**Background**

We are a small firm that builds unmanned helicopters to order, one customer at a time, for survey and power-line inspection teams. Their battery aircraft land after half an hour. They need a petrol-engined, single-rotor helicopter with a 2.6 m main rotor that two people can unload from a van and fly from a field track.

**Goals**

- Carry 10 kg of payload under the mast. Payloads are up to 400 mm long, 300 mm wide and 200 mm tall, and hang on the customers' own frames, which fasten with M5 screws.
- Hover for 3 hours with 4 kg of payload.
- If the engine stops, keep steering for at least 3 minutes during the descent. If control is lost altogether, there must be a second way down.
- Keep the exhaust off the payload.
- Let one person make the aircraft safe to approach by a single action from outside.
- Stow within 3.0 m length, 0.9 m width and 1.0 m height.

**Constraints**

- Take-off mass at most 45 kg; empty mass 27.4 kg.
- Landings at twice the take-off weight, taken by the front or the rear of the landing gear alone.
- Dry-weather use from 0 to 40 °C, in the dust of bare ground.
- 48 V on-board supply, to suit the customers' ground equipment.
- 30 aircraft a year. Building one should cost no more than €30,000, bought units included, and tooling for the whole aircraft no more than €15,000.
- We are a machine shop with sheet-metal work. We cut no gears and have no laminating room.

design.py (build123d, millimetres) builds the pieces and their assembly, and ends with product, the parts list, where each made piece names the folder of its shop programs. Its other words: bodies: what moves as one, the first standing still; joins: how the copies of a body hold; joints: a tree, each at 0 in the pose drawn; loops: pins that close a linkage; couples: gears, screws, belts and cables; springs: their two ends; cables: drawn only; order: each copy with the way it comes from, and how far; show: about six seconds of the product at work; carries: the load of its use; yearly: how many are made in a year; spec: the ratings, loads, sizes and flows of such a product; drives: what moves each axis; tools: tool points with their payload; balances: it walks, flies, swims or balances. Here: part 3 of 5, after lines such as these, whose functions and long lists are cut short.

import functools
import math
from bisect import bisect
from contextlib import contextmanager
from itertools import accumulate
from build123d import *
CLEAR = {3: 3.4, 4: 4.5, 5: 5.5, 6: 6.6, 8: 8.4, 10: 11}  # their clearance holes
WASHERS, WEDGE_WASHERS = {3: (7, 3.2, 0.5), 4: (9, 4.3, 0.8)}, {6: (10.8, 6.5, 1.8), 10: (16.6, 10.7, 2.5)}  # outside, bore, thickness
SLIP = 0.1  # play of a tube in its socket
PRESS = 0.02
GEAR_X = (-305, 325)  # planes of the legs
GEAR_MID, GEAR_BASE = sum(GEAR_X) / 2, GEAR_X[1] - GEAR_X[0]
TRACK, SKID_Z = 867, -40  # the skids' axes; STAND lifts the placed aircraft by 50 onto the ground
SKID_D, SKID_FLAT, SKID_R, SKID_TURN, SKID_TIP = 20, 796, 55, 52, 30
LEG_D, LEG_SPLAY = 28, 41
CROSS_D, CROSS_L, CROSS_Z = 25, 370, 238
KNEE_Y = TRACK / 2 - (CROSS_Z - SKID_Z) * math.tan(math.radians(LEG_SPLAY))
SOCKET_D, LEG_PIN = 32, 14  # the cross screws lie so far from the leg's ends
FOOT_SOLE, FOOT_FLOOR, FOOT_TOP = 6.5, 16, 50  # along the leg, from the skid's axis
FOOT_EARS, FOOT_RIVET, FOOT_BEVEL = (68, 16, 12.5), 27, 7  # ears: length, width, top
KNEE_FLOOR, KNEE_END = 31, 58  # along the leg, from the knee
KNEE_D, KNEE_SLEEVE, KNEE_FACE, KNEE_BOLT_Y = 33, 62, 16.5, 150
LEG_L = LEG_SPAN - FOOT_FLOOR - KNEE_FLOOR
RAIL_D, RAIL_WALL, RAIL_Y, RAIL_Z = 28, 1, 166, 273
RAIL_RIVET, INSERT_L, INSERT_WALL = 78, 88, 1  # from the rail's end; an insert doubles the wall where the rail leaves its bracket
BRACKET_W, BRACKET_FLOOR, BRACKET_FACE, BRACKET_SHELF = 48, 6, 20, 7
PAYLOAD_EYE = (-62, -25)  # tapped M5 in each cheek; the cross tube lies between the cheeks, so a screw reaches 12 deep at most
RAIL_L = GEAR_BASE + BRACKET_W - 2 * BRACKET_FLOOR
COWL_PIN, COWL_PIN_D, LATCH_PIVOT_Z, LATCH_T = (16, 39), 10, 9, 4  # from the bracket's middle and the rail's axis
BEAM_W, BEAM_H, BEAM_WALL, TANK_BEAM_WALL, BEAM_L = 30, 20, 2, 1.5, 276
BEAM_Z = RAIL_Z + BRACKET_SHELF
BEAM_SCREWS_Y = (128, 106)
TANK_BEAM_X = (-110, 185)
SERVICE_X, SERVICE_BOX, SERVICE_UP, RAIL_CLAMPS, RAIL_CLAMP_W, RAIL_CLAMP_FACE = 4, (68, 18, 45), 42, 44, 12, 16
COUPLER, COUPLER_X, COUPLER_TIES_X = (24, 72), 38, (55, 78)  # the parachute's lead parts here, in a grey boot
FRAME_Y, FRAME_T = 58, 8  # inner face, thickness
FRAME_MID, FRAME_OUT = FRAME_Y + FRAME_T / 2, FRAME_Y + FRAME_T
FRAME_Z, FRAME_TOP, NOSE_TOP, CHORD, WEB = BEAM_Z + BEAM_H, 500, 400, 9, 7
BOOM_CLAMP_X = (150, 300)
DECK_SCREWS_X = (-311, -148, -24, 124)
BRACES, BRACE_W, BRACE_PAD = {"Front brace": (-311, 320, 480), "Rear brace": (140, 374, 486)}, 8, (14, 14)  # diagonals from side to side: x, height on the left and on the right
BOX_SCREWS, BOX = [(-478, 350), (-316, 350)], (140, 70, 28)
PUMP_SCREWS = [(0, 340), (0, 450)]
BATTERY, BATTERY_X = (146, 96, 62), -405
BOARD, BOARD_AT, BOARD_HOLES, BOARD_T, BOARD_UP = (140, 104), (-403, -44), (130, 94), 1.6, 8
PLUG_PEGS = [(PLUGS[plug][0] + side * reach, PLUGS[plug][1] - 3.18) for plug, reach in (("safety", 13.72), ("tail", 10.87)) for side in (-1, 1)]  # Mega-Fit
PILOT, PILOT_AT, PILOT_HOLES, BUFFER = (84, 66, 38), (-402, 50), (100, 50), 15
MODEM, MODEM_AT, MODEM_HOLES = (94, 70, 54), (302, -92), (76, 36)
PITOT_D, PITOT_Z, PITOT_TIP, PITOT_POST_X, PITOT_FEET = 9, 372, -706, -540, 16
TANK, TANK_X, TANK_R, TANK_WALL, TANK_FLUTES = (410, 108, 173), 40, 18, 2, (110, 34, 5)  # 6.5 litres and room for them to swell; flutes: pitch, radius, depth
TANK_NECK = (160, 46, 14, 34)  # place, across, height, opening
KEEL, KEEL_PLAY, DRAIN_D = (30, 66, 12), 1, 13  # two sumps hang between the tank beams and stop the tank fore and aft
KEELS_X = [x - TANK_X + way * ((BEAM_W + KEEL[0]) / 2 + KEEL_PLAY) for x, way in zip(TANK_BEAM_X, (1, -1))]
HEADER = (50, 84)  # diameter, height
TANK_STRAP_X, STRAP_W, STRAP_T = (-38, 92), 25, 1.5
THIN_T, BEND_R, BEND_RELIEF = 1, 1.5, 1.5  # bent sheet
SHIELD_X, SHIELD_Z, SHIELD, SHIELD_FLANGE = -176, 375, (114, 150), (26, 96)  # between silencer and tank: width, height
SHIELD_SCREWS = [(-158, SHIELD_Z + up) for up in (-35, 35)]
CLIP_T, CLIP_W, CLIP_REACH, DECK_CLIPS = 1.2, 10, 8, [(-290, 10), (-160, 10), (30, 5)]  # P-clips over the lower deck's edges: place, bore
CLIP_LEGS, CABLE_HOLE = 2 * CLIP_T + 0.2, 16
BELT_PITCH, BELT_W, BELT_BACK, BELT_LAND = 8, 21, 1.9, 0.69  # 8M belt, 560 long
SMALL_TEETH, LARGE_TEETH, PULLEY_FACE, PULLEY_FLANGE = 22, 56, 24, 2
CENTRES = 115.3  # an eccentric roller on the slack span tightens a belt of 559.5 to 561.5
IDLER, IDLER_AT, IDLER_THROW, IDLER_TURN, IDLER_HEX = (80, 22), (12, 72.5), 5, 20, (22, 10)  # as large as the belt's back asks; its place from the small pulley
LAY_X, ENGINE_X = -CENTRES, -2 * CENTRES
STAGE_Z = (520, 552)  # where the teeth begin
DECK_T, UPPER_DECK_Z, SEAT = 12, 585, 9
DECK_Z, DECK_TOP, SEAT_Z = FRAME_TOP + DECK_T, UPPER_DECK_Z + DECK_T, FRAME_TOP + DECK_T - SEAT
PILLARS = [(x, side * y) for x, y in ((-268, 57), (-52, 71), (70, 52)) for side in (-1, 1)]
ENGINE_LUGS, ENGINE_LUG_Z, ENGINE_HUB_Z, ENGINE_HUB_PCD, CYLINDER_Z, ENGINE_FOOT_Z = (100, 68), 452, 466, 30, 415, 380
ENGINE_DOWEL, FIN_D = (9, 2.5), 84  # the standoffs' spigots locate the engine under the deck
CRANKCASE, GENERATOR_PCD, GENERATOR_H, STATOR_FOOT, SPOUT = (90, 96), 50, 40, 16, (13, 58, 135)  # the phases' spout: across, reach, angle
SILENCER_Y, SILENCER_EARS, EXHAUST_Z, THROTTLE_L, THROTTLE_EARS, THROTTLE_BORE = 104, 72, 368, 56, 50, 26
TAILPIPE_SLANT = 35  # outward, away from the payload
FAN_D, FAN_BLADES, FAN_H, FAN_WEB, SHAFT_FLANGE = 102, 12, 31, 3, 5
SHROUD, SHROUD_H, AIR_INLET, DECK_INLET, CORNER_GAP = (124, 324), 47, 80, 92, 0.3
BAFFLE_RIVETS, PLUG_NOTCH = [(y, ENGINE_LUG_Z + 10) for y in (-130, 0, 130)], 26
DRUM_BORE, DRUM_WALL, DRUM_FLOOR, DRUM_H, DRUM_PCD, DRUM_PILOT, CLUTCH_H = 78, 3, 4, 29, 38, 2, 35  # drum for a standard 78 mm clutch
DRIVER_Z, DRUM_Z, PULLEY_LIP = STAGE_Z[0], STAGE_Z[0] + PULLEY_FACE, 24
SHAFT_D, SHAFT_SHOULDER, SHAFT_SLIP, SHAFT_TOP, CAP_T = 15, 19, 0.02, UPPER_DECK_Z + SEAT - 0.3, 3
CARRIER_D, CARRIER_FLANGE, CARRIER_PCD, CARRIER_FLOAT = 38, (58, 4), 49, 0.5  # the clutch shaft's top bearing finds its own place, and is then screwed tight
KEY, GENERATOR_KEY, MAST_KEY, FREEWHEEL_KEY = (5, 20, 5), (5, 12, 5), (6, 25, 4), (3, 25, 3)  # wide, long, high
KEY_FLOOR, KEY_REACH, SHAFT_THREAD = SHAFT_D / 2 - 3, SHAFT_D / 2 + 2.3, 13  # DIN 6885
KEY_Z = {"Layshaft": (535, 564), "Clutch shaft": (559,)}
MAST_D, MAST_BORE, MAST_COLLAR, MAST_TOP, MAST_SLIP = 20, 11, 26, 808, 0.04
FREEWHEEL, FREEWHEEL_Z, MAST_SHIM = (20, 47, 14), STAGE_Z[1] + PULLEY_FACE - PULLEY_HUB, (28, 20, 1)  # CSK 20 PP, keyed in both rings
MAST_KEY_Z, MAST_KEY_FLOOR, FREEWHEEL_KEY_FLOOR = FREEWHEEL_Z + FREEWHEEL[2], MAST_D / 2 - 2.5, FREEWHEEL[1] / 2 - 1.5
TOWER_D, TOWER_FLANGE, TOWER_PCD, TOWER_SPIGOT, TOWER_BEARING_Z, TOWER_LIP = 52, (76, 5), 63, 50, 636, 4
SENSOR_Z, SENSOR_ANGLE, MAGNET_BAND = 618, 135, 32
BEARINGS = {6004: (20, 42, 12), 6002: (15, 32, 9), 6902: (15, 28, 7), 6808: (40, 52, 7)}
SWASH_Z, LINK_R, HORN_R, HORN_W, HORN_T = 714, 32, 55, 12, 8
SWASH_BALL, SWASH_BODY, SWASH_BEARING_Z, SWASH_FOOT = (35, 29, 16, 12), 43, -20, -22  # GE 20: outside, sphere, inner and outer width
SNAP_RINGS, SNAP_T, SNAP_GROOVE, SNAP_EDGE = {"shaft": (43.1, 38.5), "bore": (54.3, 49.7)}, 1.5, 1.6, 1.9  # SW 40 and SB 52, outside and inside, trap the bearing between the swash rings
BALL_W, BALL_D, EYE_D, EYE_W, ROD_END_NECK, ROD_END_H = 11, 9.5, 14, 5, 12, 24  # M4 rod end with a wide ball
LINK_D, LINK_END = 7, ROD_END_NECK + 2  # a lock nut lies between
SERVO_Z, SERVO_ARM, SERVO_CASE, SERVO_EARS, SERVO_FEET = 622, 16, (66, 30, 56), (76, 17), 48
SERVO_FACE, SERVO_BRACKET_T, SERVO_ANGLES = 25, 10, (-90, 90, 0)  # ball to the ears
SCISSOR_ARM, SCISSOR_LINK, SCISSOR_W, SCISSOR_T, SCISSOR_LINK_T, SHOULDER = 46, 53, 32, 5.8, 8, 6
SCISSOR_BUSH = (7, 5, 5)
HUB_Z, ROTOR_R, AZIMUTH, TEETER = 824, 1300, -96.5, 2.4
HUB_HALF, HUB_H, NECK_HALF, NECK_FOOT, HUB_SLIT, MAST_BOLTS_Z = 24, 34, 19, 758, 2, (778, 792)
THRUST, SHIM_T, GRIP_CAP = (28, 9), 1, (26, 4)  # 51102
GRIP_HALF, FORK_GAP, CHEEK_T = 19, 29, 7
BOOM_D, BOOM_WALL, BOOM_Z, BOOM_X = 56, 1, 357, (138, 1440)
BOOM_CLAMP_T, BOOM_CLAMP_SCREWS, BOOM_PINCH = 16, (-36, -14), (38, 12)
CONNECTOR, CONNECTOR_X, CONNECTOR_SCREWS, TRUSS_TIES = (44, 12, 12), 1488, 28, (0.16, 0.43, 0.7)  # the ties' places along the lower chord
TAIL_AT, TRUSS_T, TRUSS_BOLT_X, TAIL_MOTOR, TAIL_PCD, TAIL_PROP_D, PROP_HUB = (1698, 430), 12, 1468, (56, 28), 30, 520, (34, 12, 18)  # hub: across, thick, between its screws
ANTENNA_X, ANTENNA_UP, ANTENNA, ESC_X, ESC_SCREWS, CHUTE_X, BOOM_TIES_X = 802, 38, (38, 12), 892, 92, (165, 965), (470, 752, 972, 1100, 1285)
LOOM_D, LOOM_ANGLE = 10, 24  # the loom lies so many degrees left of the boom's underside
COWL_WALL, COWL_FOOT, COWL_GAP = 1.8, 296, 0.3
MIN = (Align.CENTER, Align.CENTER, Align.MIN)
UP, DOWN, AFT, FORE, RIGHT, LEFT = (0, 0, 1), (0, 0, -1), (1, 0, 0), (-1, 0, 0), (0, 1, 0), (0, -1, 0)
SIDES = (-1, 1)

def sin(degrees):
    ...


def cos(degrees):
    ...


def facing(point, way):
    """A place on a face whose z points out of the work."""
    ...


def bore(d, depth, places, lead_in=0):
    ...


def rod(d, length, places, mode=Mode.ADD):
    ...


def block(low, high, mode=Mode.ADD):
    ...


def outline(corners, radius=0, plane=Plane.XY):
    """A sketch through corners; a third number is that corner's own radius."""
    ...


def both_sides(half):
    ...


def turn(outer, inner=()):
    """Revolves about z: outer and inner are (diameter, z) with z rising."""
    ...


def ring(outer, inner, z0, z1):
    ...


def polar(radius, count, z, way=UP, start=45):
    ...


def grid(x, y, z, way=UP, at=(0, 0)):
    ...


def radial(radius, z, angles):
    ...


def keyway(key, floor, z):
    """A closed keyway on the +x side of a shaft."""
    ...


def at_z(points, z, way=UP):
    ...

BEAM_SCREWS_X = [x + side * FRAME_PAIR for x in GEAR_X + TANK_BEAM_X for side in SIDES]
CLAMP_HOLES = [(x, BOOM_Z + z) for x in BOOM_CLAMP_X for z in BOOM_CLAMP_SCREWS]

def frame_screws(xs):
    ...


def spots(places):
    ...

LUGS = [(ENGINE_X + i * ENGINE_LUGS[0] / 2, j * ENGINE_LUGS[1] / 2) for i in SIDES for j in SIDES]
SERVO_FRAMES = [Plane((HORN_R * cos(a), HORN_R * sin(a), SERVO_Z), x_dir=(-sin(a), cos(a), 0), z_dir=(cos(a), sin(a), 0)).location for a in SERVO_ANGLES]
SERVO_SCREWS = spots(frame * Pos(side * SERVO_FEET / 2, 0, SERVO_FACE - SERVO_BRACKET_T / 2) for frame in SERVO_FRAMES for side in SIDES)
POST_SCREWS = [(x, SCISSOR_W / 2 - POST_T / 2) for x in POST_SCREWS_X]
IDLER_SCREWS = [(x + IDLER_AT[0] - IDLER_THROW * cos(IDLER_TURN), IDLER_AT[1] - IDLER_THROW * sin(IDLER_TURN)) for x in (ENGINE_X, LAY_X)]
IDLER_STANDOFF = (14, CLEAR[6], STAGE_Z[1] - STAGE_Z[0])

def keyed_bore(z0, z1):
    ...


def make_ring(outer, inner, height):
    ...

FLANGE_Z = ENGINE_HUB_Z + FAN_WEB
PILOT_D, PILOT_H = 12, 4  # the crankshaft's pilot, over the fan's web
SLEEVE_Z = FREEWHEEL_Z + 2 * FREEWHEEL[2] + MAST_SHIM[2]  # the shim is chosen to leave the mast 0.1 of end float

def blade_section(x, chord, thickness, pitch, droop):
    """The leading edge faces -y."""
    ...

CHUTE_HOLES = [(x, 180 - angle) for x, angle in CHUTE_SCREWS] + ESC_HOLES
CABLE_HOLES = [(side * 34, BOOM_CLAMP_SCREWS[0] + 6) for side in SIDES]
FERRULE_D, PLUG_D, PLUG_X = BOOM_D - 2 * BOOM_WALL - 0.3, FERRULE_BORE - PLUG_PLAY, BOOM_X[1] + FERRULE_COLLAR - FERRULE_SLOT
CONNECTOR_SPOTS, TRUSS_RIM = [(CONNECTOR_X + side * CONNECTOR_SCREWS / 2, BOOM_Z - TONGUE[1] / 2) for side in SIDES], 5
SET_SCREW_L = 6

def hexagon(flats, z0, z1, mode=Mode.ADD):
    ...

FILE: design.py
IDLER_THREADS = [(6, 14, [facing((-IDLER_THROW, 0, IDLER[1] + IDLER_HEX[1]), UP)])]


def make_idler_hub():
    """A spanner on its hexagon swings the roller about the screw."""
    with BuildPart() as hub:
        rod(20, IDLER[1], [(0, 0, 0)])
        hexagon(IDLER_HEX[0], IDLER[1], IDLER[1] + IDLER_HEX[1])
        bore(*IDLER_THREADS[0])
    return hub.part


def make_idler_roller():
    d, high = IDLER[0], IDLER[1] - SLIP
    with BuildPart() as roller:
        ring(d, 20.1, 0, high)
        for z in (0, high - 9):
            add(Pos(0, 0, z) * make_ring(d - 5, 40, 9), mode=Mode.SUBTRACT)
    return roller.part


def make_snap_ring(kind):
    with BuildPart() as snap:
        ring(*SNAP_RINGS[kind], 0, SNAP_T)
        block((0, -2, 0), (SNAP_RINGS[kind][0], 2, SNAP_T), Mode.SUBTRACT)
    return snap.part


def make_thrust_washer(housing):
    """51102: the housing washer with the caged balls, or the shaft washer."""
    with BuildPart() as part:
        ring(THRUST[0], 16, 0, THRUST[1] - 2.8) if housing else ring(THRUST[0], SHAFT_D, THRUST[1] - 2.8, THRUST[1])
    return part.part


def make_ball(sphere, width, bore_d, neck=0):
    with BuildPart() as ball:
        Sphere(sphere / 2)
        if neck:
            Cylinder(neck / 2, width)
        Box(2 * sphere, 2 * sphere, width, mode=Mode.INTERSECT)
        Cylinder(bore_d / 2, width, mode=Mode.SUBTRACT)
    return ball.part


def make_swash_race():
    outside_d, sphere, _, width = SWASH_BALL
    with BuildPart() as race:
        turn([(outside_d - 0.8, -width / 2), (outside_d, 0.4 - width / 2), (outside_d, width / 2 - 0.4), (outside_d - 0.8, width / 2)])
        Sphere(sphere / 2 + 0.03, mode=Mode.SUBTRACT)
    return race.part


def make_rod_end():
    """Its stud points along y."""
    with BuildPart() as end:
        Cylinder(EYE_D / 2, EYE_W)
        rod(4, ROD_END_H, [facing((0, 0, 0), RIGHT)])
        Sphere(BALL_D / 2 + 0.03, mode=Mode.SUBTRACT)
    return end.part


def make_key(width, length, height):
    with BuildPart() as key:
        with BuildSketch():
            SlotOverall(length, width)
        extrude(amount=height)
    return key.part


def make_pin(d, length):
    with BuildPart() as pin:
        turn([(0.85 * d, 0), (d, 0.08 * d), (d, length - 0.08 * d), (0.85 * d, length)])
    return pin.part


def belt_line(by):
    """The pitch line, moved outward: round the small pulley at the origin and the large one on +x, and back past the roller."""
    small, large = (teeth * BELT_PITCH / math.pi / 2 for teeth in (SMALL_TEETH, LARGE_TEETH))
    wheels = [(Vector(0, 0), small + by), (Vector(CENTRES, 0), large + by), (Vector(IDLER_AT), BELT_LAND - BELT_BACK - IDLER[0] / 2 + by)]
    spans = []
    for (a, r), (b, s) in zip(wheels, wheels[1:] + wheels[:1]):
        out = (b - a).normalized().rotate(Axis.Z, -math.degrees(math.acos((r - s) / (b - a).length)))
        spans.append(Edge.make_line(a + out * r, b + out * s))
    return Wire([*spans, *(Edge.make_tangent_arc(span @ 1, span % 1, after @ 0) for span, after in zip(spans, spans[1:] + spans[:1]))])


def make_belt():
    with BuildPart() as belt:
        extrude(Face(belt_line(BELT_BACK - BELT_LAND), [belt_line(-BELT_LAND)]), BELT_W, dir=UP)
    return belt.part


def make_p_clip(d):
    """Its screw stands at the origin, and the cable runs along y on the -x side."""
    centre, r = (-d / 2 - CLIP_REACH, d / 2 + CLIP_T), d / 2 + CLIP_T
    with BuildPart() as clip:
        with BuildSketch(Plane.XZ):
            with Locations(centre):
                Circle(r)
            add(outline([(centre[0], 0), (5, 0), (5, CLIP_LEGS), (centre[0], CLIP_LEGS)]))
            with Locations(centre):
                Circle(d / 2, mode=Mode.SUBTRACT)
        extrude(amount=CLIP_W / 2, both=True)
        bore(4.4, CLIP_LEGS, [(0, 0, CLIP_LEGS)])
    return clip.part


def make_cable_bush():
    with BuildPart() as bush:
        turn([(CABLE_HOLE - 1, -BOOM_CLAMP_T - 1), (CABLE_HOLE, -BOOM_CLAMP_T), (CABLE_HOLE, 0), (CABLE_HOLE + 3, 0), (CABLE_HOLE + 3, 1.5)], [(LOOM_D + 1, -BOOM_CLAMP_T - 1), (LOOM_D + 1, 1.5)])
    return bush.part


def make_strap(half, height, top, bottom):
    """A loop of webbing that stands on y = 0, with the radii of its upper and lower corners."""
    with BuildPart() as strap:
        for by, mode in ((STRAP_T, Mode.ADD), (0, Mode.SUBTRACT)):
            extrude(outline([(-half - by, -by, bottom + by), (half + by, -by, bottom + by), (half + by, height + by, top + by), (-half - by, height + by, top + by)]), STRAP_W / 2, both=True, mode=mode)
    return strap.part


def make_coupler():
    d, length = COUPLER
    with BuildPart() as coupler:
        turn([(d / 3, 0), (d, d / 2), (d, length - d / 4), (d / 2, length)])
    return coupler.part


def make_cable_tie(tube, cable):
    """Round a tube, and a cable that lies on its +x side."""
    def hull(by):
        r, s, x = tube / 2 + by, cable / 2 + by, (tube + cable) / 2
        a = math.degrees(math.acos((r - s) / x))
        p = [(at + size * cos(a), side * size * sin(a)) for at, size in ((0, r), (x, s)) for side in SIDES]
        return Wire([Edge.make_three_point_arc(p[1], (-r, 0), p[0]), Edge.make_line(p[0], p[2]), Edge.make_three_point_arc(p[2], (x + s, 0), p[3]), Edge.make_line(p[3], p[1])])

    with BuildPart() as tie:
        extrude(Face(hull(1.2), [hull(0)]), 2.4, both=True)
        block((tube / 2 + cable + 0.5, -3, -3.5), (tube / 2 + cable + 5.5, 3, 3.5))
    return tie.part


def make_truss_tie():
    """Round the truss's lower chord, which begins at x = 0, and the loom on its far face."""
    with BuildPart() as tie:
        for by, mode in ((1.2, Mode.ADD), (0, Mode.SUBTRACT)):
            half = [(-by, TRUSS_RIM / 2 + by, by), (TRUSS_T, LOOM_D / 2 + by), (TRUSS_T + LOOM_D + by, LOOM_D / 2 + by, LOOM_D / 2 - 0.2 + by)]
            extrude(outline(both_sides(half)), 2.4, both=True, mode=mode)
    return tie.part


def make_bonding_nut():
    with BuildPart() as nut:
        turn([(7.9, -8), (7.9, -COWL_WALL - 1.2), (14, -COWL_WALL - 1.2), (14, -COWL_WALL - 0.1), (7.9, -COWL_WALL - 0.1), (7.9, -0.1)], [(4, -8), (4, -0.1)])
    return nut.part


def make_buffer():
    with BuildPart() as buffer:
        turn([(4, -10), (4, 0), (BUFFER, 0), (BUFFER, 1.5), (BUFFER - 2, BUFFER / 2), (BUFFER, BUFFER - 1.5), (BUFFER, BUFFER)])
        bore(4, 6, [(0, 0, BUFFER)])
    return buffer.part


# ================================================================ Bought units
def case(length, width, height, radius, z=0, at=(0, 0)):
    with BuildSketch(Plane.XY.offset(z)) as plan:
        with Locations(at):
            RectangleRounded(length, width, radius)
    extrude(plan.sketch, height)


def make_engine():
    """A flat twin with its crankshaft on z; heights are the aircraft's."""
    length, width = CRANKCASE
    fins = [point for k in range(11) for point in ((54, 62 + 7 * k), (FIN_D, 62 + 7 * k), (FIN_D, 64.5 + 7 * k), (54, 64.5 + 7 * k))]
    with BuildPart() as barrel:
        turn([(60, width / 2 - 4), (60, 58), (54, 58), *fins, (54, 139), (80, 139), (80, 152), (56, 160), (22, 160), (22, 184), (18, 188)])
    with BuildPart() as engine:
        case(length, width, ENGINE_LUG_Z - ENGINE_FOOT_Z, 16, ENGINE_FOOT_Z)
        rod(18, 18, grid(*ENGINE_LUGS, ENGINE_LUG_Z - 18))
        for side in SIDES:
            add(facing((0, 0, CYLINDER_Z), (0, side, 0)) * barrel.part)
            case(SILENCER_EARS + 12, 30, 14, 6, EXHAUST_Z, (0, side * SILENCER_Y))
            rod(30, 16, [(0, side * SILENCER_Y, EXHAUST_Z + 10)])
            bore(20, 20, [facing((0, side * SILENCER_Y, EXHAUST_Z), DOWN)])
        bore(SHAFT_D + 0.2, ENGINE_LUG_Z, [(0, 0, ENGINE_LUG_Z)])
        bore(THROTTLE_BORE, 20, [facing((length / 2, 0, CYLINDER_Z), AFT)])
        bore(ENGINE_DOWEL[0], ENGINE_DOWEL[1] + 0.5, grid(*ENGINE_LUGS, ENGINE_LUG_Z))
        for d, depth, places in ENGINE_THREADS:
            bore(d, depth, places)
    return engine.part


ENGINE_THREADS = [(6, 14, grid(*ENGINE_LUGS, ENGINE_LUG_Z - ENGINE_DOWEL[1] - 0.5)), (5, 12, grid(SILENCER_EARS, 2 * SILENCER_Y, EXHAUST_Z, DOWN)), (4, 12, polar(GENERATOR_PCD / 2, 4, ENGINE_FOOT_Z, DOWN, 0)),
                  (5, 12, [facing((CRANKCASE[0] / 2, side * THROTTLE_EARS / 2, CYLINDER_Z), AFT) for side in SIDES])]
CRANK_END = ENGINE_FOOT_Z - GENERATOR_H + 4
CRANK_KEY_Z = CRANK_END + 7
CRANK_THREADS = [(5, 10, polar(ENGINE_HUB_PCD / 2, 4, ENGINE_HUB_Z)), (6, 16, [facing((0, 0, CRANK_END), DOWN)])]


def make_crankshaft():
    with BuildPart() as crank:
        turn([(SHAFT_D, CRANK_END), (SHAFT_D, ENGINE_FOOT_Z - 4.2), (SHAFT_D + 5, ENGINE_FOOT_Z - 4.2), (SHAFT_D + 5, ENGINE_FOOT_Z - 0.2), (SHAFT_D, ENGINE_FOOT_Z - 0.2), (SHAFT_D, ENGINE_LUG_Z + 0.2),
              (44, ENGINE_LUG_Z + 0.2), (44, ENGINE_HUB_Z), (PILOT_D - SHAFT_SLIP, ENGINE_HUB_Z), (PILOT_D - SHAFT_SLIP, FLANGE_Z + PILOT_H)])
        keyway(GENERATOR_KEY, KEY_FLOOR, CRANK_KEY_Z)
        for d, depth, places in CRANK_THREADS:
            bore(d, depth, places)
    return crank.part


def make_generator_stator():
    """Hangs below z = 0. A spout on its foot leads the phases out past the rotor's rim."""
    across, reach, angle = SPOUT
    with BuildPart() as stator:
        ring(62, 34, -STATOR_FOOT, 0)
        rod(across, reach - 28, radial(28, -across / 2 - 1, [angle]))
        with BuildSketch(Plane.XY.offset(-STATOR_FOOT)):
            Circle(34)
            with PolarLocations(38, 18):
                Rectangle(12, 8)
            Circle(30, mode=Mode.SUBTRACT)
        extrude(amount=-17)
        bore(CLEAR[4], STATOR_FOOT, polar(GENERATOR_PCD / 2, 4, 0, start=0))
    return stator.part


def make_generator_rotor():
    with BuildPart() as rotor:
        turn([(96, -GENERATOR_H), (100, 2 - GENERATOR_H), (100, -STATOR_FOOT - 1)], [(90, -GENERATOR_H), (90, -STATOR_FOOT - 1)])
        rod(92, 4, [(0, 0, -GENERATOR_H)])
        rod(28, 18, [(0, 0, -GENERATOR_H)])
        keyed_bore(4 - GENERATOR_H, 18 - GENERATOR_H)
        bore(CLEAR[6], GENERATOR_H, [(0, 0, 0)])
        bore(12, 4, polar(GENERATOR_PCD / 2, 4, 4 - GENERATOR_H, start=0))
    return rotor.part

def make_silencer():
    with BuildPart() as silencer:
        turn([(18, -80), (18, -76), (48, -72), (56, -64), (56, -18), (48, -11), (24, -9), (24, 0)], [(15, -80), (15, -74), (53, -62), (53, -20), (20, -11), (20, 0)])
        with BuildLine(Plane.YZ) as pipe:
            JernArc((0, -80), (0, -1), 36, TAILPIPE_SLANT)
        with BuildSketch(Plane.XY.offset(-80)) as mouth:
            Circle(9)
            Circle(7.5, mode=Mode.SUBTRACT)
        sweep(mouth.sketch, pipe.line)
        case(SILENCER_EARS + 12, 28, 4, 6, -4)
        bore(20, 4, [(0, 0, 0)])
        bore(CLEAR[5], 4, [(side * SILENCER_EARS / 2, 0, 0) for side in SIDES])
    return silencer.part


THROTTLE_MID = 26


def make_throttle_body():
    """The air passes along z; the servo and the injector's boss lie on x."""
    with BuildPart() as body:
        case(36, THROTTLE_EARS + 12, 6, 6)
        rod(34, THROTTLE_L, [(0, 0, 0)])
        block((14, -13, 8), (46, 13, 42))
        rod(12, 30, [facing((0, 0, 14), FORE)])
        bore(THROTTLE_BORE, THROTTLE_L, [(0, 0, THROTTLE_L)])
        bore(5.1, 39, [facing((24, 0, THROTTLE_MID), AFT)])
        bore(CLEAR[5], 6, [(0, side * THROTTLE_EARS / 2, 6) for side in SIDES])
    return body.part


def make_throttle_valve():
    with BuildPart() as valve:
        rod(5, 38.6, [facing((23.8, 0, THROTTLE_MID), FORE)])
        with Locations((0, 0, THROTTLE_MID)):
            Cylinder(THROTTLE_BORE / 2 - 0.3, 1)
    return valve.part


def make_air_filter():
    with BuildPart() as air_filter:
        turn([(42, 0), (42, 14), (66, 18), (66, 66), (58, 72)])
        bore(34, 12, [facing((0, 0, 0), DOWN)])
        bore(THROTTLE_BORE, 62, [facing((0, 0, 0), DOWN)])
    return air_filter.part


def make_clutch():
    with BuildPart() as clutch:
        rod(SHAFT_SHOULDER, CLUTCH_H, [(0, 0, 0)])
        with BuildSketch(Plane.XY.offset(DRUM_PILOT + 10)):
            Circle(DRUM_BORE / 2)
            with PolarLocations(DRUM_BORE / 2, 3):
                Rectangle(44, 4, mode=Mode.SUBTRACT)
            with PolarLocations(24, 3, start_angle=60):
                Circle(6, mode=Mode.SUBTRACT)
        extrude(amount=17)
        rod(28, CLUTCH_H - DRUM_PILOT - DRUM_FLOOR - 0.2, [(0, 0, DRUM_PILOT + DRUM_FLOOR + 0.2)])
        keyed_bore(0, CLUTCH_H)
    return clutch.part


def make_rotor_sensor():
    with BuildPart() as sensor:
        turn([(8, -8), (8, 22), (5, 26)])
        hexagon(13, 0, 4)
    return sensor.part


def make_servo():
    """The arm's ball lies at the origin, the shaft along z."""
    length, width, height = SERVO_CASE
    with BuildPart() as servo:
        case(length, width, height, 3, SERVO_FACE - SERVO_BRACKET_T)
        case(SERVO_EARS[0] + 10, width, 3, 3, SERVO_FACE)
        bore(CLEAR[4], 3, grid(*SERVO_EARS, SERVO_FACE + 3))
        bore(8.1, 10.1, [facing((SERVO_ARM, 0, SERVO_FACE - SERVO_BRACKET_T), DOWN)])
    return servo.part


def make_servo_arm():
    with BuildPart() as arm:
        with BuildSketch(Plane.XY.offset(BALL_W / 2)):
            SlotArc(Edge.make_line((0, 0), (SERVO_ARM, 0)), 10)
            with Locations((SERVO_ARM, 0)):
                Circle(8)
        extrude(amount=9.3)
        rod(8, 11, [(SERVO_ARM, 0, SERVO_FACE - SERVO_BRACKET_T - 1)])
        bore(4, 9.3, [facing((0, 0, BALL_W / 2), DOWN)])
    return arm.part


def make_boot():
    low, high = SWASH_Z + SWASH_BALL[2] / 2, NECK_FOOT
    folds = [(26, low), (26, low + 3), (40, low + 9), (33, low + 13), (38, low + 17), (30, low + 21), (34, low + 25), (27, low + 29), (28, high)]
    with BuildPart() as boot:
        turn(folds, [(MAST_D + 1, low), (MAST_D + 1, low + 3), *((d - 3, z) for d, z in folds[2:-1]), (MAST_D + 1, high - 5), (MAST_D + 1, high)])
    return boot.part


PIN_THREAD = 14
PIN_L = FORK_GAP + 2 * CHEEK_T + PIN_THREAD - 1


def make_blade_pin():
    with BuildPart() as pin:
        turn([(8.5, -PIN_L), (10, 0.8 - PIN_L), (10, PIN_THREAD - PIN_L), (9.96, PIN_THREAD + 0.2 - PIN_L), (9.96, 0), (18, 0), (18, 8), (15, 10)])
        extrude(outline([(0, 4), (30, 4), (50, -2), (51, 1), (31, 8), (0, 9)], plane=Plane.XZ), 5, both=True)
    return pin.part


TAIL_THREADS, PROP_THREADS = [(4, 8, polar(TAIL_PCD / 2, 4, 0, DOWN))], [(4, 8, polar(PROP_HUB[2] / 2, 2, TAIL_MOTOR[1], start=90))]


def make_tail_stator():
    with BuildPart() as stator:
        turn([(TAIL_MOTOR[0] - 6, 0), (TAIL_MOTOR[0], 3), (TAIL_MOTOR[0], 6), (TAIL_MOTOR[0] - 8, 6), (TAIL_MOTOR[0] - 8, 19)], [(8.1, 0), (8.1, 19)])
        bore(*TAIL_THREADS[0])
    return stator.part


def make_tail_bell():
    d, high = TAIL_MOTOR
    with BuildPart() as bell:
        turn([(d, 6.5), (d, high - 4), (d - 8, high), (6, high), (6, high + 5)], [(d - 7, 6.5), (d - 7, 19.2), (0, 19.2), (0, high + 5)])
        rod(8, 19, [(0, 0, 0.5)])
        bore(*PROP_THREADS[0])
    return bell.part


def make_tail_propeller():
    """Its blades lie along x."""
    across, thick, _ = PROP_HUB
    rows = [(10, 22, 8, 6), (40, 28, 6, 20), (85, 44, 5, 19), (170, 36, 3.5, 11), (TAIL_PROP_D / 2 - 14, 19, 2.2, 8), (TAIL_PROP_D / 2, 8, 1.8, 7)]
    with BuildPart() as propeller:
        with BuildPart(mode=Mode.PRIVATE) as blade:
            loft([blade_section(x, chord, t, pitch, thick / 2 + 1) for x, chord, t, pitch in rows], ruled=True)
        with PolarLocations(0, 2):
            add(blade.part)
        rod(across, thick, [(0, 0, 0)])
        bore(6.1, thick, [(0, 0, thick)])
        bore(CLEAR[4], thick, polar(PROP_HUB[2] / 2, 2, thick, start=90))
    return propeller.part


def make_box(size, screws, ears, fins=0, sockets=0):
    """A sealed case on z = 0 with a mounting flange, cooling fins, and a row of round sockets on its lid."""
    length, width, height = size
    with BuildPart() as box:
        case(length, width, height - 4 * bool(fins), 5)
        case(*ears, 3, 5)
        if fins:
            with Locations((0, -12, height - 4)):
                with GridLocations(0, (width - 36) / (fins - 1), 1, fins):
                    Box(length - 12, 2, 4, align=MIN)
        if sockets:
            rod(14, 12, [((k - (sockets - 1) / 2) * 24, width / 2 - 12, height - 4) for k in range(sockets)])
        bore(CLEAR[4], 3, at_z(screws, 3))
    return box.part


BOX_HALF = (BOX_SCREWS[1][0] - BOX_SCREWS[0][0]) / 2


def make_controller():
    return make_box(BOX, [(side * BOX_HALF, 0) for side in SIDES], (2 * BOX_HALF + 12, 24), 6, 4)


def make_autopilot():
    return make_box(PILOT, spots(grid(*PILOT_HOLES, 0)), (PILOT_HOLES[0] + 12, PILOT[1]), 0, 3)


def make_tail_controller():
    return make_box((ESC_SCREWS - 12, 14, 11), [(side * ESC_SCREWS / 2, 0) for side in SIDES], (ESC_SCREWS + 10, 12))


MODEM_THREADS = [(4, 8, grid(*MODEM_HOLES, 0, DOWN))]


def make_modem():
    with BuildPart() as modem:
        case(*MODEM, 6)
        fillet(modem.faces().sort_by(Axis.Z)[-1].edges(), 4)
        rod(14, 12, [facing((x, MODEM[1] / 2, MODEM[2] / 2), RIGHT) for x in (-16, 16)])
        bore(*MODEM_THREADS[0])
    return modem.part


def make_battery():
    with BuildPart() as battery:
        Box(*BATTERY, align=MIN)
        fillet(battery.edges().filter_by(Axis.X), 4)
        block((BATTERY[0] / 2, -10, 30), (BATTERY[0] / 2 + 8, 10, 42))
    return battery.part


def make_fuel_pump():
    """Pump, filter and regulator on one bracket, upright along y."""
    half = (PUMP_SCREWS[1][1] - PUMP_SCREWS[0][1]) / 2
    with BuildPart() as pump:
        case(20, 2 * half + 12, 3, 5)
        rod(34, 76, [facing((0, -38, 19), RIGHT)])
        rod(16, 56, [facing((24, -28, 19), RIGHT)])
        rod(6, 16, [facing((24, 24, 19), RIGHT), facing((24, -24, 19), LEFT)])
        bore(CLEAR[4], 3, [(0, side * half, 3) for side in SIDES])
    return pump.part


def make_header_tank():
    """Upright along y, on its bracket: two inlets on top, the outlet and the level switch below."""
    half, (d, high) = (PUMP_SCREWS[1][1] - PUMP_SCREWS[0][1]) / 2, HEADER
    with BuildPart() as header:
        rod(d, high, [facing((0, -high / 2, d / 2 + 2), RIGHT)])
        fillet(header.edges().filter_by(GeomType.CIRCLE), 6)
        case(20, 2 * half + 12, 3, 5)
        rod(6, 10, [facing((side * 12, high / 2, d / 2 + 2), RIGHT) for side in SIDES] + [facing((side * 10, -high / 2, d / 2 + 14), LEFT) for side in SIDES])
        bore(CLEAR[4], 3, [(0, side * half, 3) for side in SIDES])
    return header.part


BUNG_STUBS = 22


def make_tank_bung():
    """The pick-up's stub lies forward, the vent's aft, and the filler's cap between them."""
    opening = TANK_NECK[3]
    with BuildPart() as bung:
        turn([(opening - 2, -10), (opening, -8), (opening, 0), (opening + 8, 0), (opening + 8, 4), (10, 4), (10, 10), (14, 10), (14, 19), (12, 20)])
        rod(5, 12, polar(BUNG_STUBS / 2, 2, 4, start=0))
    return bung.part


def make_tank_elbow():
    """Its grommet is pushed into the sump; the stub points along y."""
    with BuildPart() as elbow:
        turn([(10, -14), (10, -2), (DRAIN_D + 5, -2), (DRAIN_D + 5, 0), (DRAIN_D, 0), (DRAIN_D, 4), (DRAIN_D - 2, 5)])
        rod(6, 20, [facing((0, 0, -9), RIGHT)])
    return elbow.part


def make_tail_connector():
    """Hangs below z = 0; the boom's loom is pushed in from the front."""
    with BuildPart() as connector:
        case(*CONNECTOR, 3, -CONNECTOR[2])
        rod(CONNECTOR[2] - 1, 8, [facing((3 - CONNECTOR[0] / 2, 0, -CONNECTOR[2] / 2), FORE)])
        bore(CLEAR[4], CONNECTOR[2], [(side * CONNECTOR_SCREWS / 2, 0, 0) for side in SIDES])
    return connector.part


def make_pitot():
    length = PITOT_POST_X + 22 - PITOT_TIP
    with BuildPart() as pitot:
        turn([(4, 0), (7.5, 2), (PITOT_D, 6), (PITOT_D, length - 8), (5, length - 8), (5, length)], [(2, 0), (2, length)])
    return pitot.part


def make_service_plug():
    """The ground safety plug in its socket, locked by a wire bail; z points outward."""
    length, depth, height = SERVICE_BOX
    with BuildPart() as plug:
        case(length, height, depth - 8, 3)
        case(28, height - 4, depth, 3)
        case(length, 8, depth - 4, 2, at=(0, 12))
        with BuildLine(Plane.YZ) as bail:
            FilletPolyline((16, depth - 3), (16, depth + 5), (-12, depth + 9), (-34, depth - 2), radius=4)
        with BuildSketch(Plane(bail.line @ 0, z_dir=bail.line % 0)):
            Circle(1.6)
        sweep(path=bail.line)
        bore(CLEAR[4], depth, [(side * RAIL_CLAMPS / 2, 0, depth) for side in SIDES])
    return plug.part


CHUTE_D = FERRULE_D
CHUTE_THREADS = [(4, 10, radial(CHUTE_D / 2, x - CHUTE_X[0], [a])) for x, a in CHUTE_HOLES]


def make_parachute():
    length = CHUTE_X[1] - CHUTE_X[0]
    with BuildPart() as cartridge:
        turn([(CHUTE_D - 4, 0), (CHUTE_D, 2), (CHUTE_D, length - 2), (CHUTE_D - 4, length)])
        for thread in CHUTE_THREADS:
            bore(*thread)
    return cartridge.part


def make_antenna():
    with BuildPart() as antenna:
        case(ANTENNA[0], ANTENNA[0], ANTENNA[1], 5)
        fillet(antenna.faces().sort_by(Axis.Z)[-1].edges(), 3)
    return antenna.part


def make_power_board():
    with BuildPart() as board:
        case(*BOARD, BOARD_T, 4)
        bore(3.2, BOARD_T, grid(*BOARD_HOLES, BOARD_T))
        bore(3, BOARD_T, at_z(PLUG_PEGS, BOARD_T))
    return board.part


# ================================================================ Where each copy goes, in the order of assembly
PLACES, BODIES, JOINS, ORDER = {}, {"frame": []}, [], [[]]
JOINTS, LOOPS = [], []
STAND = Pos(0, 0, SKID_D / 2 - SKID_Z)  # sets the aircraft on its skids, at z = 0


def rounded(vector):
    return [round(v, 4) + 0.0 for v in vector]


def standing(where):
    """The point of a place once the aircraft stands on the ground."""
    return rounded((STAND * where).position)


def along(where, way):
    """A direction of a place, in the aircraft's axes."""
    return rounded((where * Pos(*way)).position - where.position)


def at(point, z=UP, x=None):
    return Plane(point, x_dir=x, z_dir=z).location


def enter(piece, where, body):
    PLACES.setdefault(piece, []).append(where)
    BODIES.setdefault(body, []).append(name := f"{piece}-{len(PLACES[piece])}")
    return name


def put(piece, places, way=UP, travel=40, body="frame", **words):
    """Fits copies, each from the side way of its own axes."""
    names, steps = [enter(piece, where, body) for where in places], {}
    for name, where in zip(names, places):
        steps.setdefault(tuple(along(where, way)), []).append(name)
    ORDER[-1] += [{"put": copies, **(words or {"from": list(side), "travel": travel})} for side, copies in steps.items()]
    return names


def put_unit(parts, way=UP, travel=40):
    """Fits the parts of a bought unit together: piece, place and body of each."""
    names = [enter(*part) for part in parts]
    ORDER[-1].append({"put": names, "from": along(parts[0][1], way), "travel": travel})
    return names


def screws(size, places, body="frame", head="Screw"):
    return put(f"{head} {size}", places, UP, float(size.split("x")[1]) + 2, body)


def locked_screws(d, length, places, body="frame", travel=None):
    """Screws that turn or keep a setting stand on wedge-lock washers; all others in tapped holes get thread-locker."""
    put(f"Wedge washer M{d}", places, travel=travel or 6, body=body)
    put(f"Screw M{d}x{length}", [where * Pos(0, 0, WEDGE_WASHERS[d][2]) for where in places], travel=travel or length + 2, body=body)


def p_clips(d, places, screw=10):
    put(f"P-clip {d}", places, travel=15)
    screws(f"M4x{screw}", [where * Pos(0, 0, CLIP_LEGS) for where in places])


def bearing(number, where, housing, shaft, way=UP, travel=20):
    return put_unit([(f"Bearing {number} outer", where, housing), (f"Bearing {number} inner", where, shaft)], way, travel)


@contextmanager
def group(name, way, travel):
    ORDER.append([])
    yield
    steps = ORDER.pop()
    ORDER[-1] += [{"group": name, "steps": steps}, {"put": [f"@{name}"], "from": list(way), "travel": travel}]


def join(kind, ones, others):
    JOINS.extend([a, b, kind] for a in ones for b in others)


def joint(name, kind, on, moves, where, axis=UP, **words):
    JOINTS.append({"name": name, "type": kind, "on": on, "moves": moves, "at": standing(where), "axis": along(where, axis), **words})


def ball_loop(bodies, where):
    LOOPS.append({"type": "ball", "between": bodies, "at": standing(where), "axis": along(where, UP)})


def across(side, x, y, z):
    """A place on one side whose x points outward and whose y points up."""
    return at((x, side * y, z), (side, 0, 0), (0, side, 0))


def on_side(side, x, y, z):
    """A place on one side whose z points outward and whose y points up."""
    return at((x, side * y, z), (0, side, 0), (-side, 0, 0))


def on_boom(x):
    return at((x, 0, BOOM_Z), AFT, RIGHT)


def on_swash(radius, angle, z):
    """A place whose z points away from the mast and whose y points up."""
    return at((radius * cos(angle), radius * sin(angle), z), (cos(angle), sin(angle), 0), (-sin(angle), cos(angle), 0))


def deck_clip(side, x):
    return at((x, side * FRAME_MID, DECK_Z + CLIP_LEGS), DOWN, (0, -side, 0))


def within(where, places):
    return [where * place for place in places]


SIDE_NAMES = {-1: "left", 1: "right"}

# ---- Frame
def side_frame(side):
    put("Side frame", [at((0, side * FRAME_MID, 0), LEFT, AFT)])
    put("Heat shield", [at((SHIELD_X, side * (FRAME_Y - THIN_T), SHIELD_Z), AFT, (0, side, 0))], (0, side, 0), 200)
    screws("M4x8", [at((x, side * (FRAME_Y - THIN_T), z), (0, -side, 0)) for x, z in SHIELD_SCREWS])


LOOM_CLIP = at((PUMP_SCREWS[0][0], 3 - FRAME_Y, PUMP_SCREWS[0][1]), RIGHT, UP)
HEADER_AT = at((PUMP_SCREWS[0][0], -FRAME_Y, (PUMP_SCREWS[0][1] + PUMP_SCREWS[1][1]) / 2), RIGHT, FORE)
side_frame(-1)
put("Header tank", [HEADER_AT])
p_clips(LOOM_D, [LOOM_CLIP], 12)
screws("M4x10", [at((PUMP_SCREWS[1][0], 3 - FRAME_Y, PUMP_SCREWS[1][1]), RIGHT)])
boom_clamps = put("Boom clamp", [on_boom(x) for x in BOOM_CLAMP_X], AFT)
for clamp, x in zip(boom_clamps, BOOM_CLAMP_X):
    join("press", put("Cable bush", [on_boom(x) * Pos(*hole, BOOM_CLAMP_T / 2) for hole in CABLE_HOLES], travel=20), [clamp])
with group("right frame", RIGHT, 60):
    side_frame(1)
    put("Fuel pump", [at((PUMP_SCREWS[0][0], FRAME_Y, (PUMP_SCREWS[0][1] + PUMP_SCREWS[1][1]) / 2), LEFT, AFT)])
    screws("M4x10", [at((x, FRAME_Y - 3, z), LEFT) for x, z in PUMP_SCREWS])
screws("M4x16", [on_side(side, x, FRAME_OUT, z) for side in SIDES for x, z in CLAMP_HOLES[:-1]])
VENT_CLIPS = [at((CLAMP_HOLES[-1][0], side * FRAME_OUT, CLAMP_HOLES[-1][1]), (0, side, 0), AFT) for side in SIDES]
p_clips(5, VENT_CLIPS, 18)
for name, (x, *heights) in BRACES.items():
    put(name, [at((x, 0, 0), AFT, RIGHT)], RIGHT, 200)
    screws("M4x16", [on_side(side, x, FRAME_OUT, z) for side, z in zip(SIDES, heights)], head="Button screw")
put("Main beam", [Pos(x, 0, BEAM_Z + BEAM_H / 2) for x in GEAR_X], DOWN)
put("Tank beam", [Pos(x, 0, BEAM_Z + BEAM_H / 2) for x in TANK_BEAM_X], DOWN)
for places, wall in ((BEAM_SCREWS_X[:4], BEAM_WALL), (BEAM_SCREWS_X[4:], TANK_BEAM_WALL)):
    put("Screw M4x10", at_z(frame_screws(places), FRAME_Z - wall, DOWN), travel=30)

# ---- Rails and landing gear
for side, hand in SIDE_NAMES.items():
    corners = [across(side, x, RAIL_Y, RAIL_Z) for x in GEAR_X]
    with group(f"{hand} rail", DOWN, 60):
        ends = [at((GEAR_MID - end * RAIL_L / 2, side * RAIL_Y, RAIL_Z), (end, 0, 0), (0, side, 0)) for end in (1, -1)]
        rail = put("Rail", ends[:1])
        join("glue", put("Rail insert", ends, DOWN, INSERT_L + 5), rail)
        if side < 0:
            clamps = [across(side, SERVICE_X + k * RAIL_CLAMPS / 2, RAIL_Y, RAIL_Z) for k in SIDES]
            for where in clamps:
                join("clamp", put("Rail clamp", [where], DOWN, RAIL_L / 2 + 40), rail)
            screws("M4x16", [where * at((7, -RAIL_D / 2 - 8, 0), AFT) for where in clamps])
        put("Rail rivet", [where * radial(RAIL_D / 2, RAIL_RIVET, [0])[0] for where in ends], travel=10)
        for where, end in zip(corners, (1, -1)):
            opens = side * end
            join("glue", put("Corner bracket A" if opens > 0 else "Corner bracket B", [where], (0, 0, -opens), BRACKET_W), rail)
            put("Cowl pin", [where * at((BRACKET_FACE - 2, COWL_PIN[1], opens * COWL_PIN[0]), AFT)], travel=12)
put("Screw M5x12", at_z([(x, side * y) for x in GEAR_X for side in SIDES for y in BEAM_SCREWS_Y], BEAM_Z + BEAM_WALL), travel=32)
with group("landing gear", DOWN, 80):
    put("Cross tube", [at((x, -CROSS_L / 2, CROSS_Z), RIGHT, AFT) for x in GEAR_X])
    for side, hand in SIDE_NAMES.items():
        legs = [at((x, side * TRACK / 2, SKID_Z), (0, -side * sin(LEG_SPLAY), cos(LEG_SPLAY)), AFT) for x in GEAR_X]
        with group(f"{hand} skid", (0, side, 0), 80):
            put("Skid", [at((GEAR_MID, side * TRACK / 2, SKID_Z), UP, (side, 0, 0))])
            put("Foot", legs)
            put("Foot rivet", [leg * Pos(k * FOOT_RIVET, 0, FOOT_EARS[2]) for leg in legs for k in SIDES], travel=12)
            put("Leg", [leg * Pos(0, 0, FOOT_FLOOR) for leg in legs])
            put("Knee", [across(side, x, KNEE_Y, CROSS_Z) for x in GEAR_X], (-sin(LEG_SPLAY), cos(LEG_SPLAY), 0))
            pins = [leg * Pos(0, 0, FOOT_FLOOR + z) for leg in legs for z in (LEG_PIN, LEG_L - LEG_PIN)]
            screws("M4x40", [pin * at((-SOCKET_D / 2, 0, 0), FORE) for pin in pins], head="Button screw")
            put("Lock nut M4", [pin * at((SOCKET_D / 2, 0, 0), AFT) for pin in pins], travel=12)
band = at((GEAR_X[1], -KNEE_Y, CROSS_Z), (0, -sin(LEG_SPLAY), -cos(LEG_SPLAY)), AFT) * Pos(0, 0, KNEE_END + 1)
join("tie", put("Leg band", [band], in_place="wound"), ["Leg-2"])  # the tape fuses to itself
knee_bolts = [(x, side * KNEE_BOLT_Y) for x in GEAR_X for side in SIDES]
screws("M6x60", [at((x - BRACKET_W / 2, y, CROSS_Z), FORE) for x, y in knee_bolts])
put("Lock nut M6", [at((x + BRACKET_W / 2, y, CROSS_Z), AFT) for x, y in knee_bolts], travel=16)
screws("M5x8", [at((x - end * BRACKET_W / 2, side * (RAIL_Y + PAYLOAD_EYE[0]), RAIL_Z + PAYLOAD_EYE[1]), (-end, 0, 0)) for x, end in zip(GEAR_X, (1, -1)) for side in SIDES], head="Button screw")

# ---- Tanks
tanks = put("Tank", [Pos(TANK_X, side * (FRAME_OUT + TANK[1] / 2), FRAME_Z) for side in SIDES], travel=220)
for tank, where, angle in zip(tanks, PLACES["Tank"], (0, 180)):
    join("press", put("Tank elbow", [where * Pos(KEELS_X[1], 0, -KEEL[2]) * Rot(0, 0, angle)], DOWN, 10), [tank])
    join("press", put("Tank bung", [where * Pos(TANK_NECK[0], 0, TANK[2] + TANK_NECK[2])], travel=14), [tank])  # its screw swells the rubber in the neck
join("tie", put("Tank strap", [at((x, 0, FRAME_Z), AFT, RIGHT) for x in TANK_STRAP_X], in_place="tied"), tanks)  # closed by hooks and loops, as is the battery's

# ---- Engine, hung from the lower deck
ENGINE, LAYSHAFT, MAST = Pos(ENGINE_X, 0, 0), Pos(LAY_X, 0, 0), Rot(0, 0, AZIMUTH)
THROTTLE = at((ENGINE_X + CRANKCASE[0] / 2, 0, CYLINDER_Z), AFT, DOWN)
with group("engine", UP, 220):
    put_unit([("Engine", ENGINE, "frame"), ("Crankshaft", ENGINE, "crankshaft")])
    foot = ENGINE * Pos(0, 0, ENGINE_FOOT_Z)
    put("Generator key", [ENGINE * at((KEY_FLOOR, 0, CRANK_KEY_Z), AFT, UP)], travel=8, body="crankshaft")
    put_unit([("Generator stator", foot, "frame"), ("Generator rotor", foot, "crankshaft")], DOWN)
    put("Screw M4x25", within(foot, polar(GENERATOR_PCD / 2, 4, -STATOR_FOOT, DOWN, 0)), travel=52)
    locked_screws(6, 16, [foot * at((0, 0, -GENERATOR_H), DOWN)], "crankshaft")
    put("Fan", [ENGINE * Pos(0, 0, ENGINE_HUB_Z)], body="crankshaft")
    put("Clutch shaft", [ENGINE], body="crankshaft")
    screws("M5x16", within(ENGINE, polar(ENGINE_HUB_PCD / 2, 4, FLANGE_Z + SHAFT_FLANGE)), "crankshaft")
    baffles = [ENGINE * Pos(0, 0, ENGINE_LUG_Z) * Rot(0, 0, angle) for angle in (0, 180)]
    put("Baffle", baffles, AFT, 40)
    put("Engine standoff", at_z(LUGS, ENGINE_LUG_Z + THIN_T), travel=60)
    throttle = put_unit([("Throttle body", THROTTLE, "frame"), ("Throttle valve", THROTTLE, "throttle valve")])
    screws("M5x16", [THROTTLE * Pos(0, side * THROTTLE_EARS / 2, 6) for side in SIDES])
    join("clamp", put("Air filter", [THROTTLE * Pos(0, 0, THROTTLE_L - 12)], travel=16), throttle[:1])
    put("Shroud", [ENGINE * Pos(0, 0, FRAME_TOP)], travel=140)
    put("Baffle rivet", [baffle * at((SHROUD[0] / 2, y, z - ENGINE_LUG_Z), AFT) for baffle in baffles for y, z in BAFFLE_RIVETS], travel=10)
    lower_deck = put("Lower deck", [Pos(0, 0, FRAME_TOP)], travel=110)
    screws("M6x70", at_z(LUGS, DECK_Z - 6))
screws("M4x20", at_z(frame_screws(DECK_SCREWS_X), DECK_Z))
for x, d in DECK_CLIPS:
    put(f"P-clip {d}", [deck_clip(side, x) for side in SIDES], DOWN, 25)
    screws("M4x10", at_z(frame_screws([x]), DECK_Z + CLIP_LEGS))
put("Silencer", [ENGINE * Rot(0, 0, angle) * Pos(0, SILENCER_Y, EXHAUST_Z) for angle in (180, 0)], DOWN, 110)
screws("M5x12", within(ENGINE, grid(SILENCER_EARS, 2 * SILENCER_Y, EXHAUST_Z - 4, DOWN)))

# ---- Clutch, belts and mast
def key(shaft, z, body):
    put("Key", [shaft * at((KEY_FLOOR, 0, z), AFT, UP)], travel=8, body=body)


lay_foot, mast_foot = bearing(6002, LAYSHAFT * Pos(0, 0, SEAT_Z), "frame", "layshaft"), bearing(6004, Pos(0, 0, SEAT_Z), "frame", "rotor")
join("press", [lay_foot[0], mast_foot[0]], lower_deck)
join("press", put("Layshaft", [LAYSHAFT], body="layshaft"), lay_foot[1:])
key(LAYSHAFT, KEY_Z["Layshaft"][0], "layshaft")
put("Lay pulley", [LAYSHAFT * Pos(0, 0, STAGE_Z[0])], travel=80, body="layshaft")
with group("clutch pulley", UP, 80):
    pulley = put("Clutch pulley", [ENGINE * Pos(0, 0, STAGE_Z[0])], body="clutch drum")
    join("press", bearing(6902, ENGINE * Pos(0, 0, DRIVER_Z), "clutch drum", "crankshaft", travel=30)[:1], pulley)
    put("Seat spacer", [ENGINE * Pos(0, 0, DRIVER_Z + BEARINGS[6902][2])], body="clutch drum")
    put("Shaft spacer", [ENGINE * Pos(0, 0, DRIVER_Z + BEARINGS[6902][2])], body="crankshaft")
    join("press", bearing(6902, ENGINE * Pos(0, 0, DRUM_Z - DRUM_PILOT - BEARINGS[6902][2]), "clutch drum", "crankshaft")[:1], pulley)
put("Belt", [ENGINE * Pos(0, 0, STAGE_Z[0] + (PULLEY_FACE - BELT_W) / 2)], travel=80)
key(ENGINE, KEY_Z["Clutch shaft"][0], "crankshaft")
put("Clutch drum", [ENGINE * Pos(0, 0, DRUM_Z)], travel=60, body="clutch drum")
screws("M4x12", within(ENGINE, polar(DRUM_PCD / 2, 4, DRUM_Z + DRUM_FLOOR)), "clutch drum")
put("Clutch", [ENGINE * Pos(0, 0, DRUM_Z - DRUM_PILOT)], travel=60, body="crankshaft")
put("Shaft spacer", [ENGINE * Pos(0, 0, DRUM_Z - DRUM_PILOT + CLUTCH_H)], body="crankshaft")
key(LAYSHAFT, KEY_Z["Layshaft"][1], "layshaft")
put("Lay pinion", [LAYSHAFT * Pos(0, 0, STAGE_Z[1])], travel=50, body="layshaft")
mast = put("Mast", [MAST], body="rotor")
join("press", mast, mast_foot[1:])
put("Mast key", [MAST * at((MAST_KEY_FLOOR, 0, MAST_KEY_Z), AFT, UP)], travel=8, body="rotor")
with group("main pulley", UP, 270):
    pulley = put("Main pulley", [at((0, 0, STAGE_Z[1] + PULLEY_FACE), DOWN, AFT)], body="main pulley")
    for where in (Pos(0, 0, FREEWHEEL_Z + FREEWHEEL[2]), Pos(0, 0, FREEWHEEL_Z)):
        join("press", put_unit([("Freewheel outer", where, "main pulley"), ("Freewheel inner", where * MAST, "rotor")], DOWN)[:1], pulley)
    join("glue", put("Freewheel key", [at((FREEWHEEL_KEY_FLOOR, 0, MAST_KEY_Z), AFT, UP)], FORE, 30, "main pulley"), pulley)
put("Belt", [LAYSHAFT * Pos(0, 0, STAGE_Z[1] + (PULLEY_FACE - BELT_W) / 2)], travel=270)
put("Belt flange", [LAYSHAFT * Pos(0, 0, STAGE_Z[1] + PULLEY_FACE)], body="layshaft")
put("Mast shim", [Pos(0, 0, SLEEVE_Z - MAST_SHIM[2])], travel=240, body="rotor")
with group("mast sleeve", UP, 240):
    sleeve = put("Mast sleeve", [MAST], body="rotor")
    join("glue", put("Magnet", within(MAST, radial(MAGNET_BAND / 2 - 3.5, SENSOR_Z, (0, 180))), travel=6, body="rotor"), sleeve)
put("Set screw", within(MAST, radial(MAST_D / 2 - PRESS / 4 + SET_SCREW_L, SENSOR_Z, [90])), travel=8, body="rotor")
put("Pillar", at_z(PILLARS, DECK_Z))
with group("upper deck", UP, 240):
    upper_deck = put("Upper deck", [Pos(0, 0, UPPER_DECK_Z)])
    join("press", bearing(6002, LAYSHAFT * Pos(0, 0, UPPER_DECK_Z), "frame", "layshaft", DOWN)[:1], upper_deck)
    with group("mast tower", UP, 20):
        tower = put("Mast tower", [Pos(0, 0, DECK_TOP)])
        join("press", bearing(6004, Pos(0, 0, TOWER_BEARING_Z), "frame", "rotor", DOWN, 60)[:1], tower)
        put("Rotor sensor", radial(TOWER_D / 2, SENSOR_Z, [SENSOR_ANGLE]), travel=12)
    screws("M5x16", polar(TOWER_PCD / 2, 4, DECK_TOP + TOWER_FLANGE[1], start=0))
    put("Servo bracket", [frame * Pos(0, 0, SERVO_FACE - SERVO_BRACKET_T) for frame in SERVO_FRAMES], RIGHT)
    put("Scissor post", [at((0, SCISSOR_W / 2, 0), LEFT, AFT)], RIGHT)
    screws("M4x20", at_z(SERVO_SCREWS + POST_SCREWS, UPPER_DECK_Z, DOWN))
screws("M6x100", at_z(PILLARS, DECK_TOP))
with group("bearing carrier", UP, 25):
    carrier = put("Bearing carrier", [ENGINE * Pos(0, 0, UPPER_DECK_Z)])
    join("press", bearing(6002, ENGINE * Pos(0, 0, UPPER_DECK_Z), "frame", "crankshaft", DOWN)[:1], carrier)
carrier_screws = within(ENGINE, polar(CARRIER_PCD / 2, 3, DECK_TOP + CARRIER_FLANGE[1], start=0))
put("Washer M4", carrier_screws, travel=6)
screws("M4x16", [where * Pos(0, 0, WASHERS[4][2]) for where in carrier_screws])
for shaft, body in ((LAYSHAFT, "layshaft"), (ENGINE, "crankshaft")):
    put("Shaft cap", [shaft * Pos(0, 0, UPPER_DECK_Z + SEAT)], travel=14, body=body)
    locked_screws(6, 12, [shaft * Pos(0, 0, UPPER_DECK_Z + SEAT + CAP_T)], body)
put("Idler standoff", at_z(IDLER_SCREWS[:1], UPPER_DECK_Z - IDLER_STANDOFF[2]), RIGHT)
for name, shaft, z, screw, length in zip(("first idler", "second idler"), (ENGINE, LAYSHAFT), STAGE_Z, IDLER_SCREWS, (55, 25)):
    where = shaft * Pos(*IDLER_AT, z + (PULLEY_FACE - IDLER[1]) / 2) * Rot(0, 0, IDLER_TURN)
    put_unit([("Idler hub", where, "frame"), ("Idler roller", where, name)], RIGHT, 90)
    locked_screws(6, length, at_z([screw], DECK_TOP))
    joint(name, "hinge", "frame", name, where * Pos(0, 0, IDLER[1] / 2))
joint("rotor", "hinge", "frame", "rotor", Pos(0, 0, TOWER_BEARING_Z), DOWN)
joint("layshaft", "hinge", "frame", "layshaft", LAYSHAFT * Pos(0, 0, STAGE_Z[1]), DOWN)

joint("crankshaft", "hinge", "frame", "crankshaft", ENGINE * Pos(0, 0, ENGINE_LUG_Z), DOWN)
# The shoes grip only above idling speed; the sprags lock one way, and let the rotor overrun in autorotation
joint("clutch slip", "hinge", "crankshaft", "clutch drum", ENGINE * Pos(0, 0, DRUM_Z - 12), DOWN, holds_by=["Clutch-1", "Clutch drum-1"])
joint("freewheel", "hinge", "rotor", "main pulley", Pos(0, 0, MAST_KEY_Z), UP, holds_by=["Freewheel outer-1", "Freewheel inner-1"])
joint("throttle", "hinge", "frame", "throttle valve", THROTTLE * Pos(0, 0, THROTTLE_MID), AFT, range=[0, 80])


# ---- Servos and swashplate
def rod_end(where, link, carrier, ball=None, hand=""):
    """Screws a rod end, whose stud lies along y of its place, and its lock nut into a link."""
    put(f"Thin nut M4{hand}", [where * at((0, ROD_END_NECK, 0), RIGHT, AFT)], DOWN, 6, link)
    put_unit([(f"Rod end{hand}", where, link), (f"Rod end ball{hand}", ball or where, carrier)], LEFT, 16)


def ball_screw(where, body):
    screws("M4x18", [where * Pos(0, 0, BALL_W / 2)], body, "Button screw")


def scissor_arm(name, on, pivot, elbow, ball, ring, way):
    """pivot and elbow lie on the hinges' axes, their z toward the arm's side and their x from the one to the other."""
    lever, body = pivot * Pos(SCISSOR_ARM / 2, 0, (SCISSOR_W + SHOULDER - SCISSOR_T) / 2), f"{name} arm"
    with group(body, along(lever, way), 70):
        arm = put("Scissor arm", [lever], body=body)
        join("press", put("Scissor bush", [lever * Pos(side * SCISSOR_ARM / 2, 0, (SCISSOR_T - SCISSOR_BUSH[2]) / 2) for side in SIDES], travel=8, body=body), arm)
    for where, body in ((pivot, on), (elbow, f"{name} link")):
        put("Shoulder screw", [where * Pos(0, 0, SCISSOR_W / 2 + SHOULDER)], travel=14, body=body)
    joint(f"{name} pivot", "hinge", on, f"{name} arm", pivot * Pos(0, 0, SCISSOR_W / 2 + SHOULDER / 2))
    joint(f"{name} elbow", "hinge", f"{name} arm", f"{name} link", elbow * Pos(0, 0, SCISSOR_W / 2 + SHOULDER / 2))
    ball_loop([f"{name} link", ring], ball)


SERVOS = ("left servo", "right servo", "rear servo")
HORNS = [on_swash(HORN_R, angle, SWASH_Z) for angle in SERVO_ANGLES]
SWASH = MAST * Pos(0, 0, SWASH_Z)
TEETERING = MAST * Pos(0, 0, HUB_Z) * Rot(0, TEETER, 0)
BLADES = {"left": 0, "right": 180}
joint("swash lift", "slide", "rotor", "swash ball", SWASH, range=[-11, 11])
joint("swash", "ball", "swash ball", "upper swash", SWASH, range={"tilt": [-10, 10], "lean": [-10, 10], "turn": [-3, 3]})
joint("swash bearing", "hinge", "upper swash", "lower swash", SWASH * Pos(0, 0, SWASH_BEARING_Z + 3.5))
for name, frame, horn in zip(SERVOS, SERVO_FRAMES, HORNS):
    with group(name, UP, 60):
        put_unit([("Servo", frame, "frame"), ("Servo arm", frame, f"{name} arm")])
        with group(f"{name} link", along(frame, DOWN), 10):
            put("Servo link", [frame * at((0, LINK_END, 0), RIGHT)], body=f"{name} link")
            rod_end(frame, f"{name} link", f"{name} arm")
            rod_end(horn * Rot(0, 0, 180), f"{name} link", "lower swash")
        ball_screw(frame * Rot(0, 180, 0), f"{name} arm")
    screws("M4x12", within(frame, grid(*SERVO_EARS, SERVO_FACE + 3)))
    joint(name, "hinge", "frame", f"{name} arm", frame * Pos(SERVO_ARM, 0, SERVO_FACE - SERVO_BRACKET_T), DOWN, range=[-45, 45])
    joint(f"{name} ball", "ball", f"{name} arm", f"{name} link", frame)
    ball_loop([f"{name} link", "lower swash"], horn)
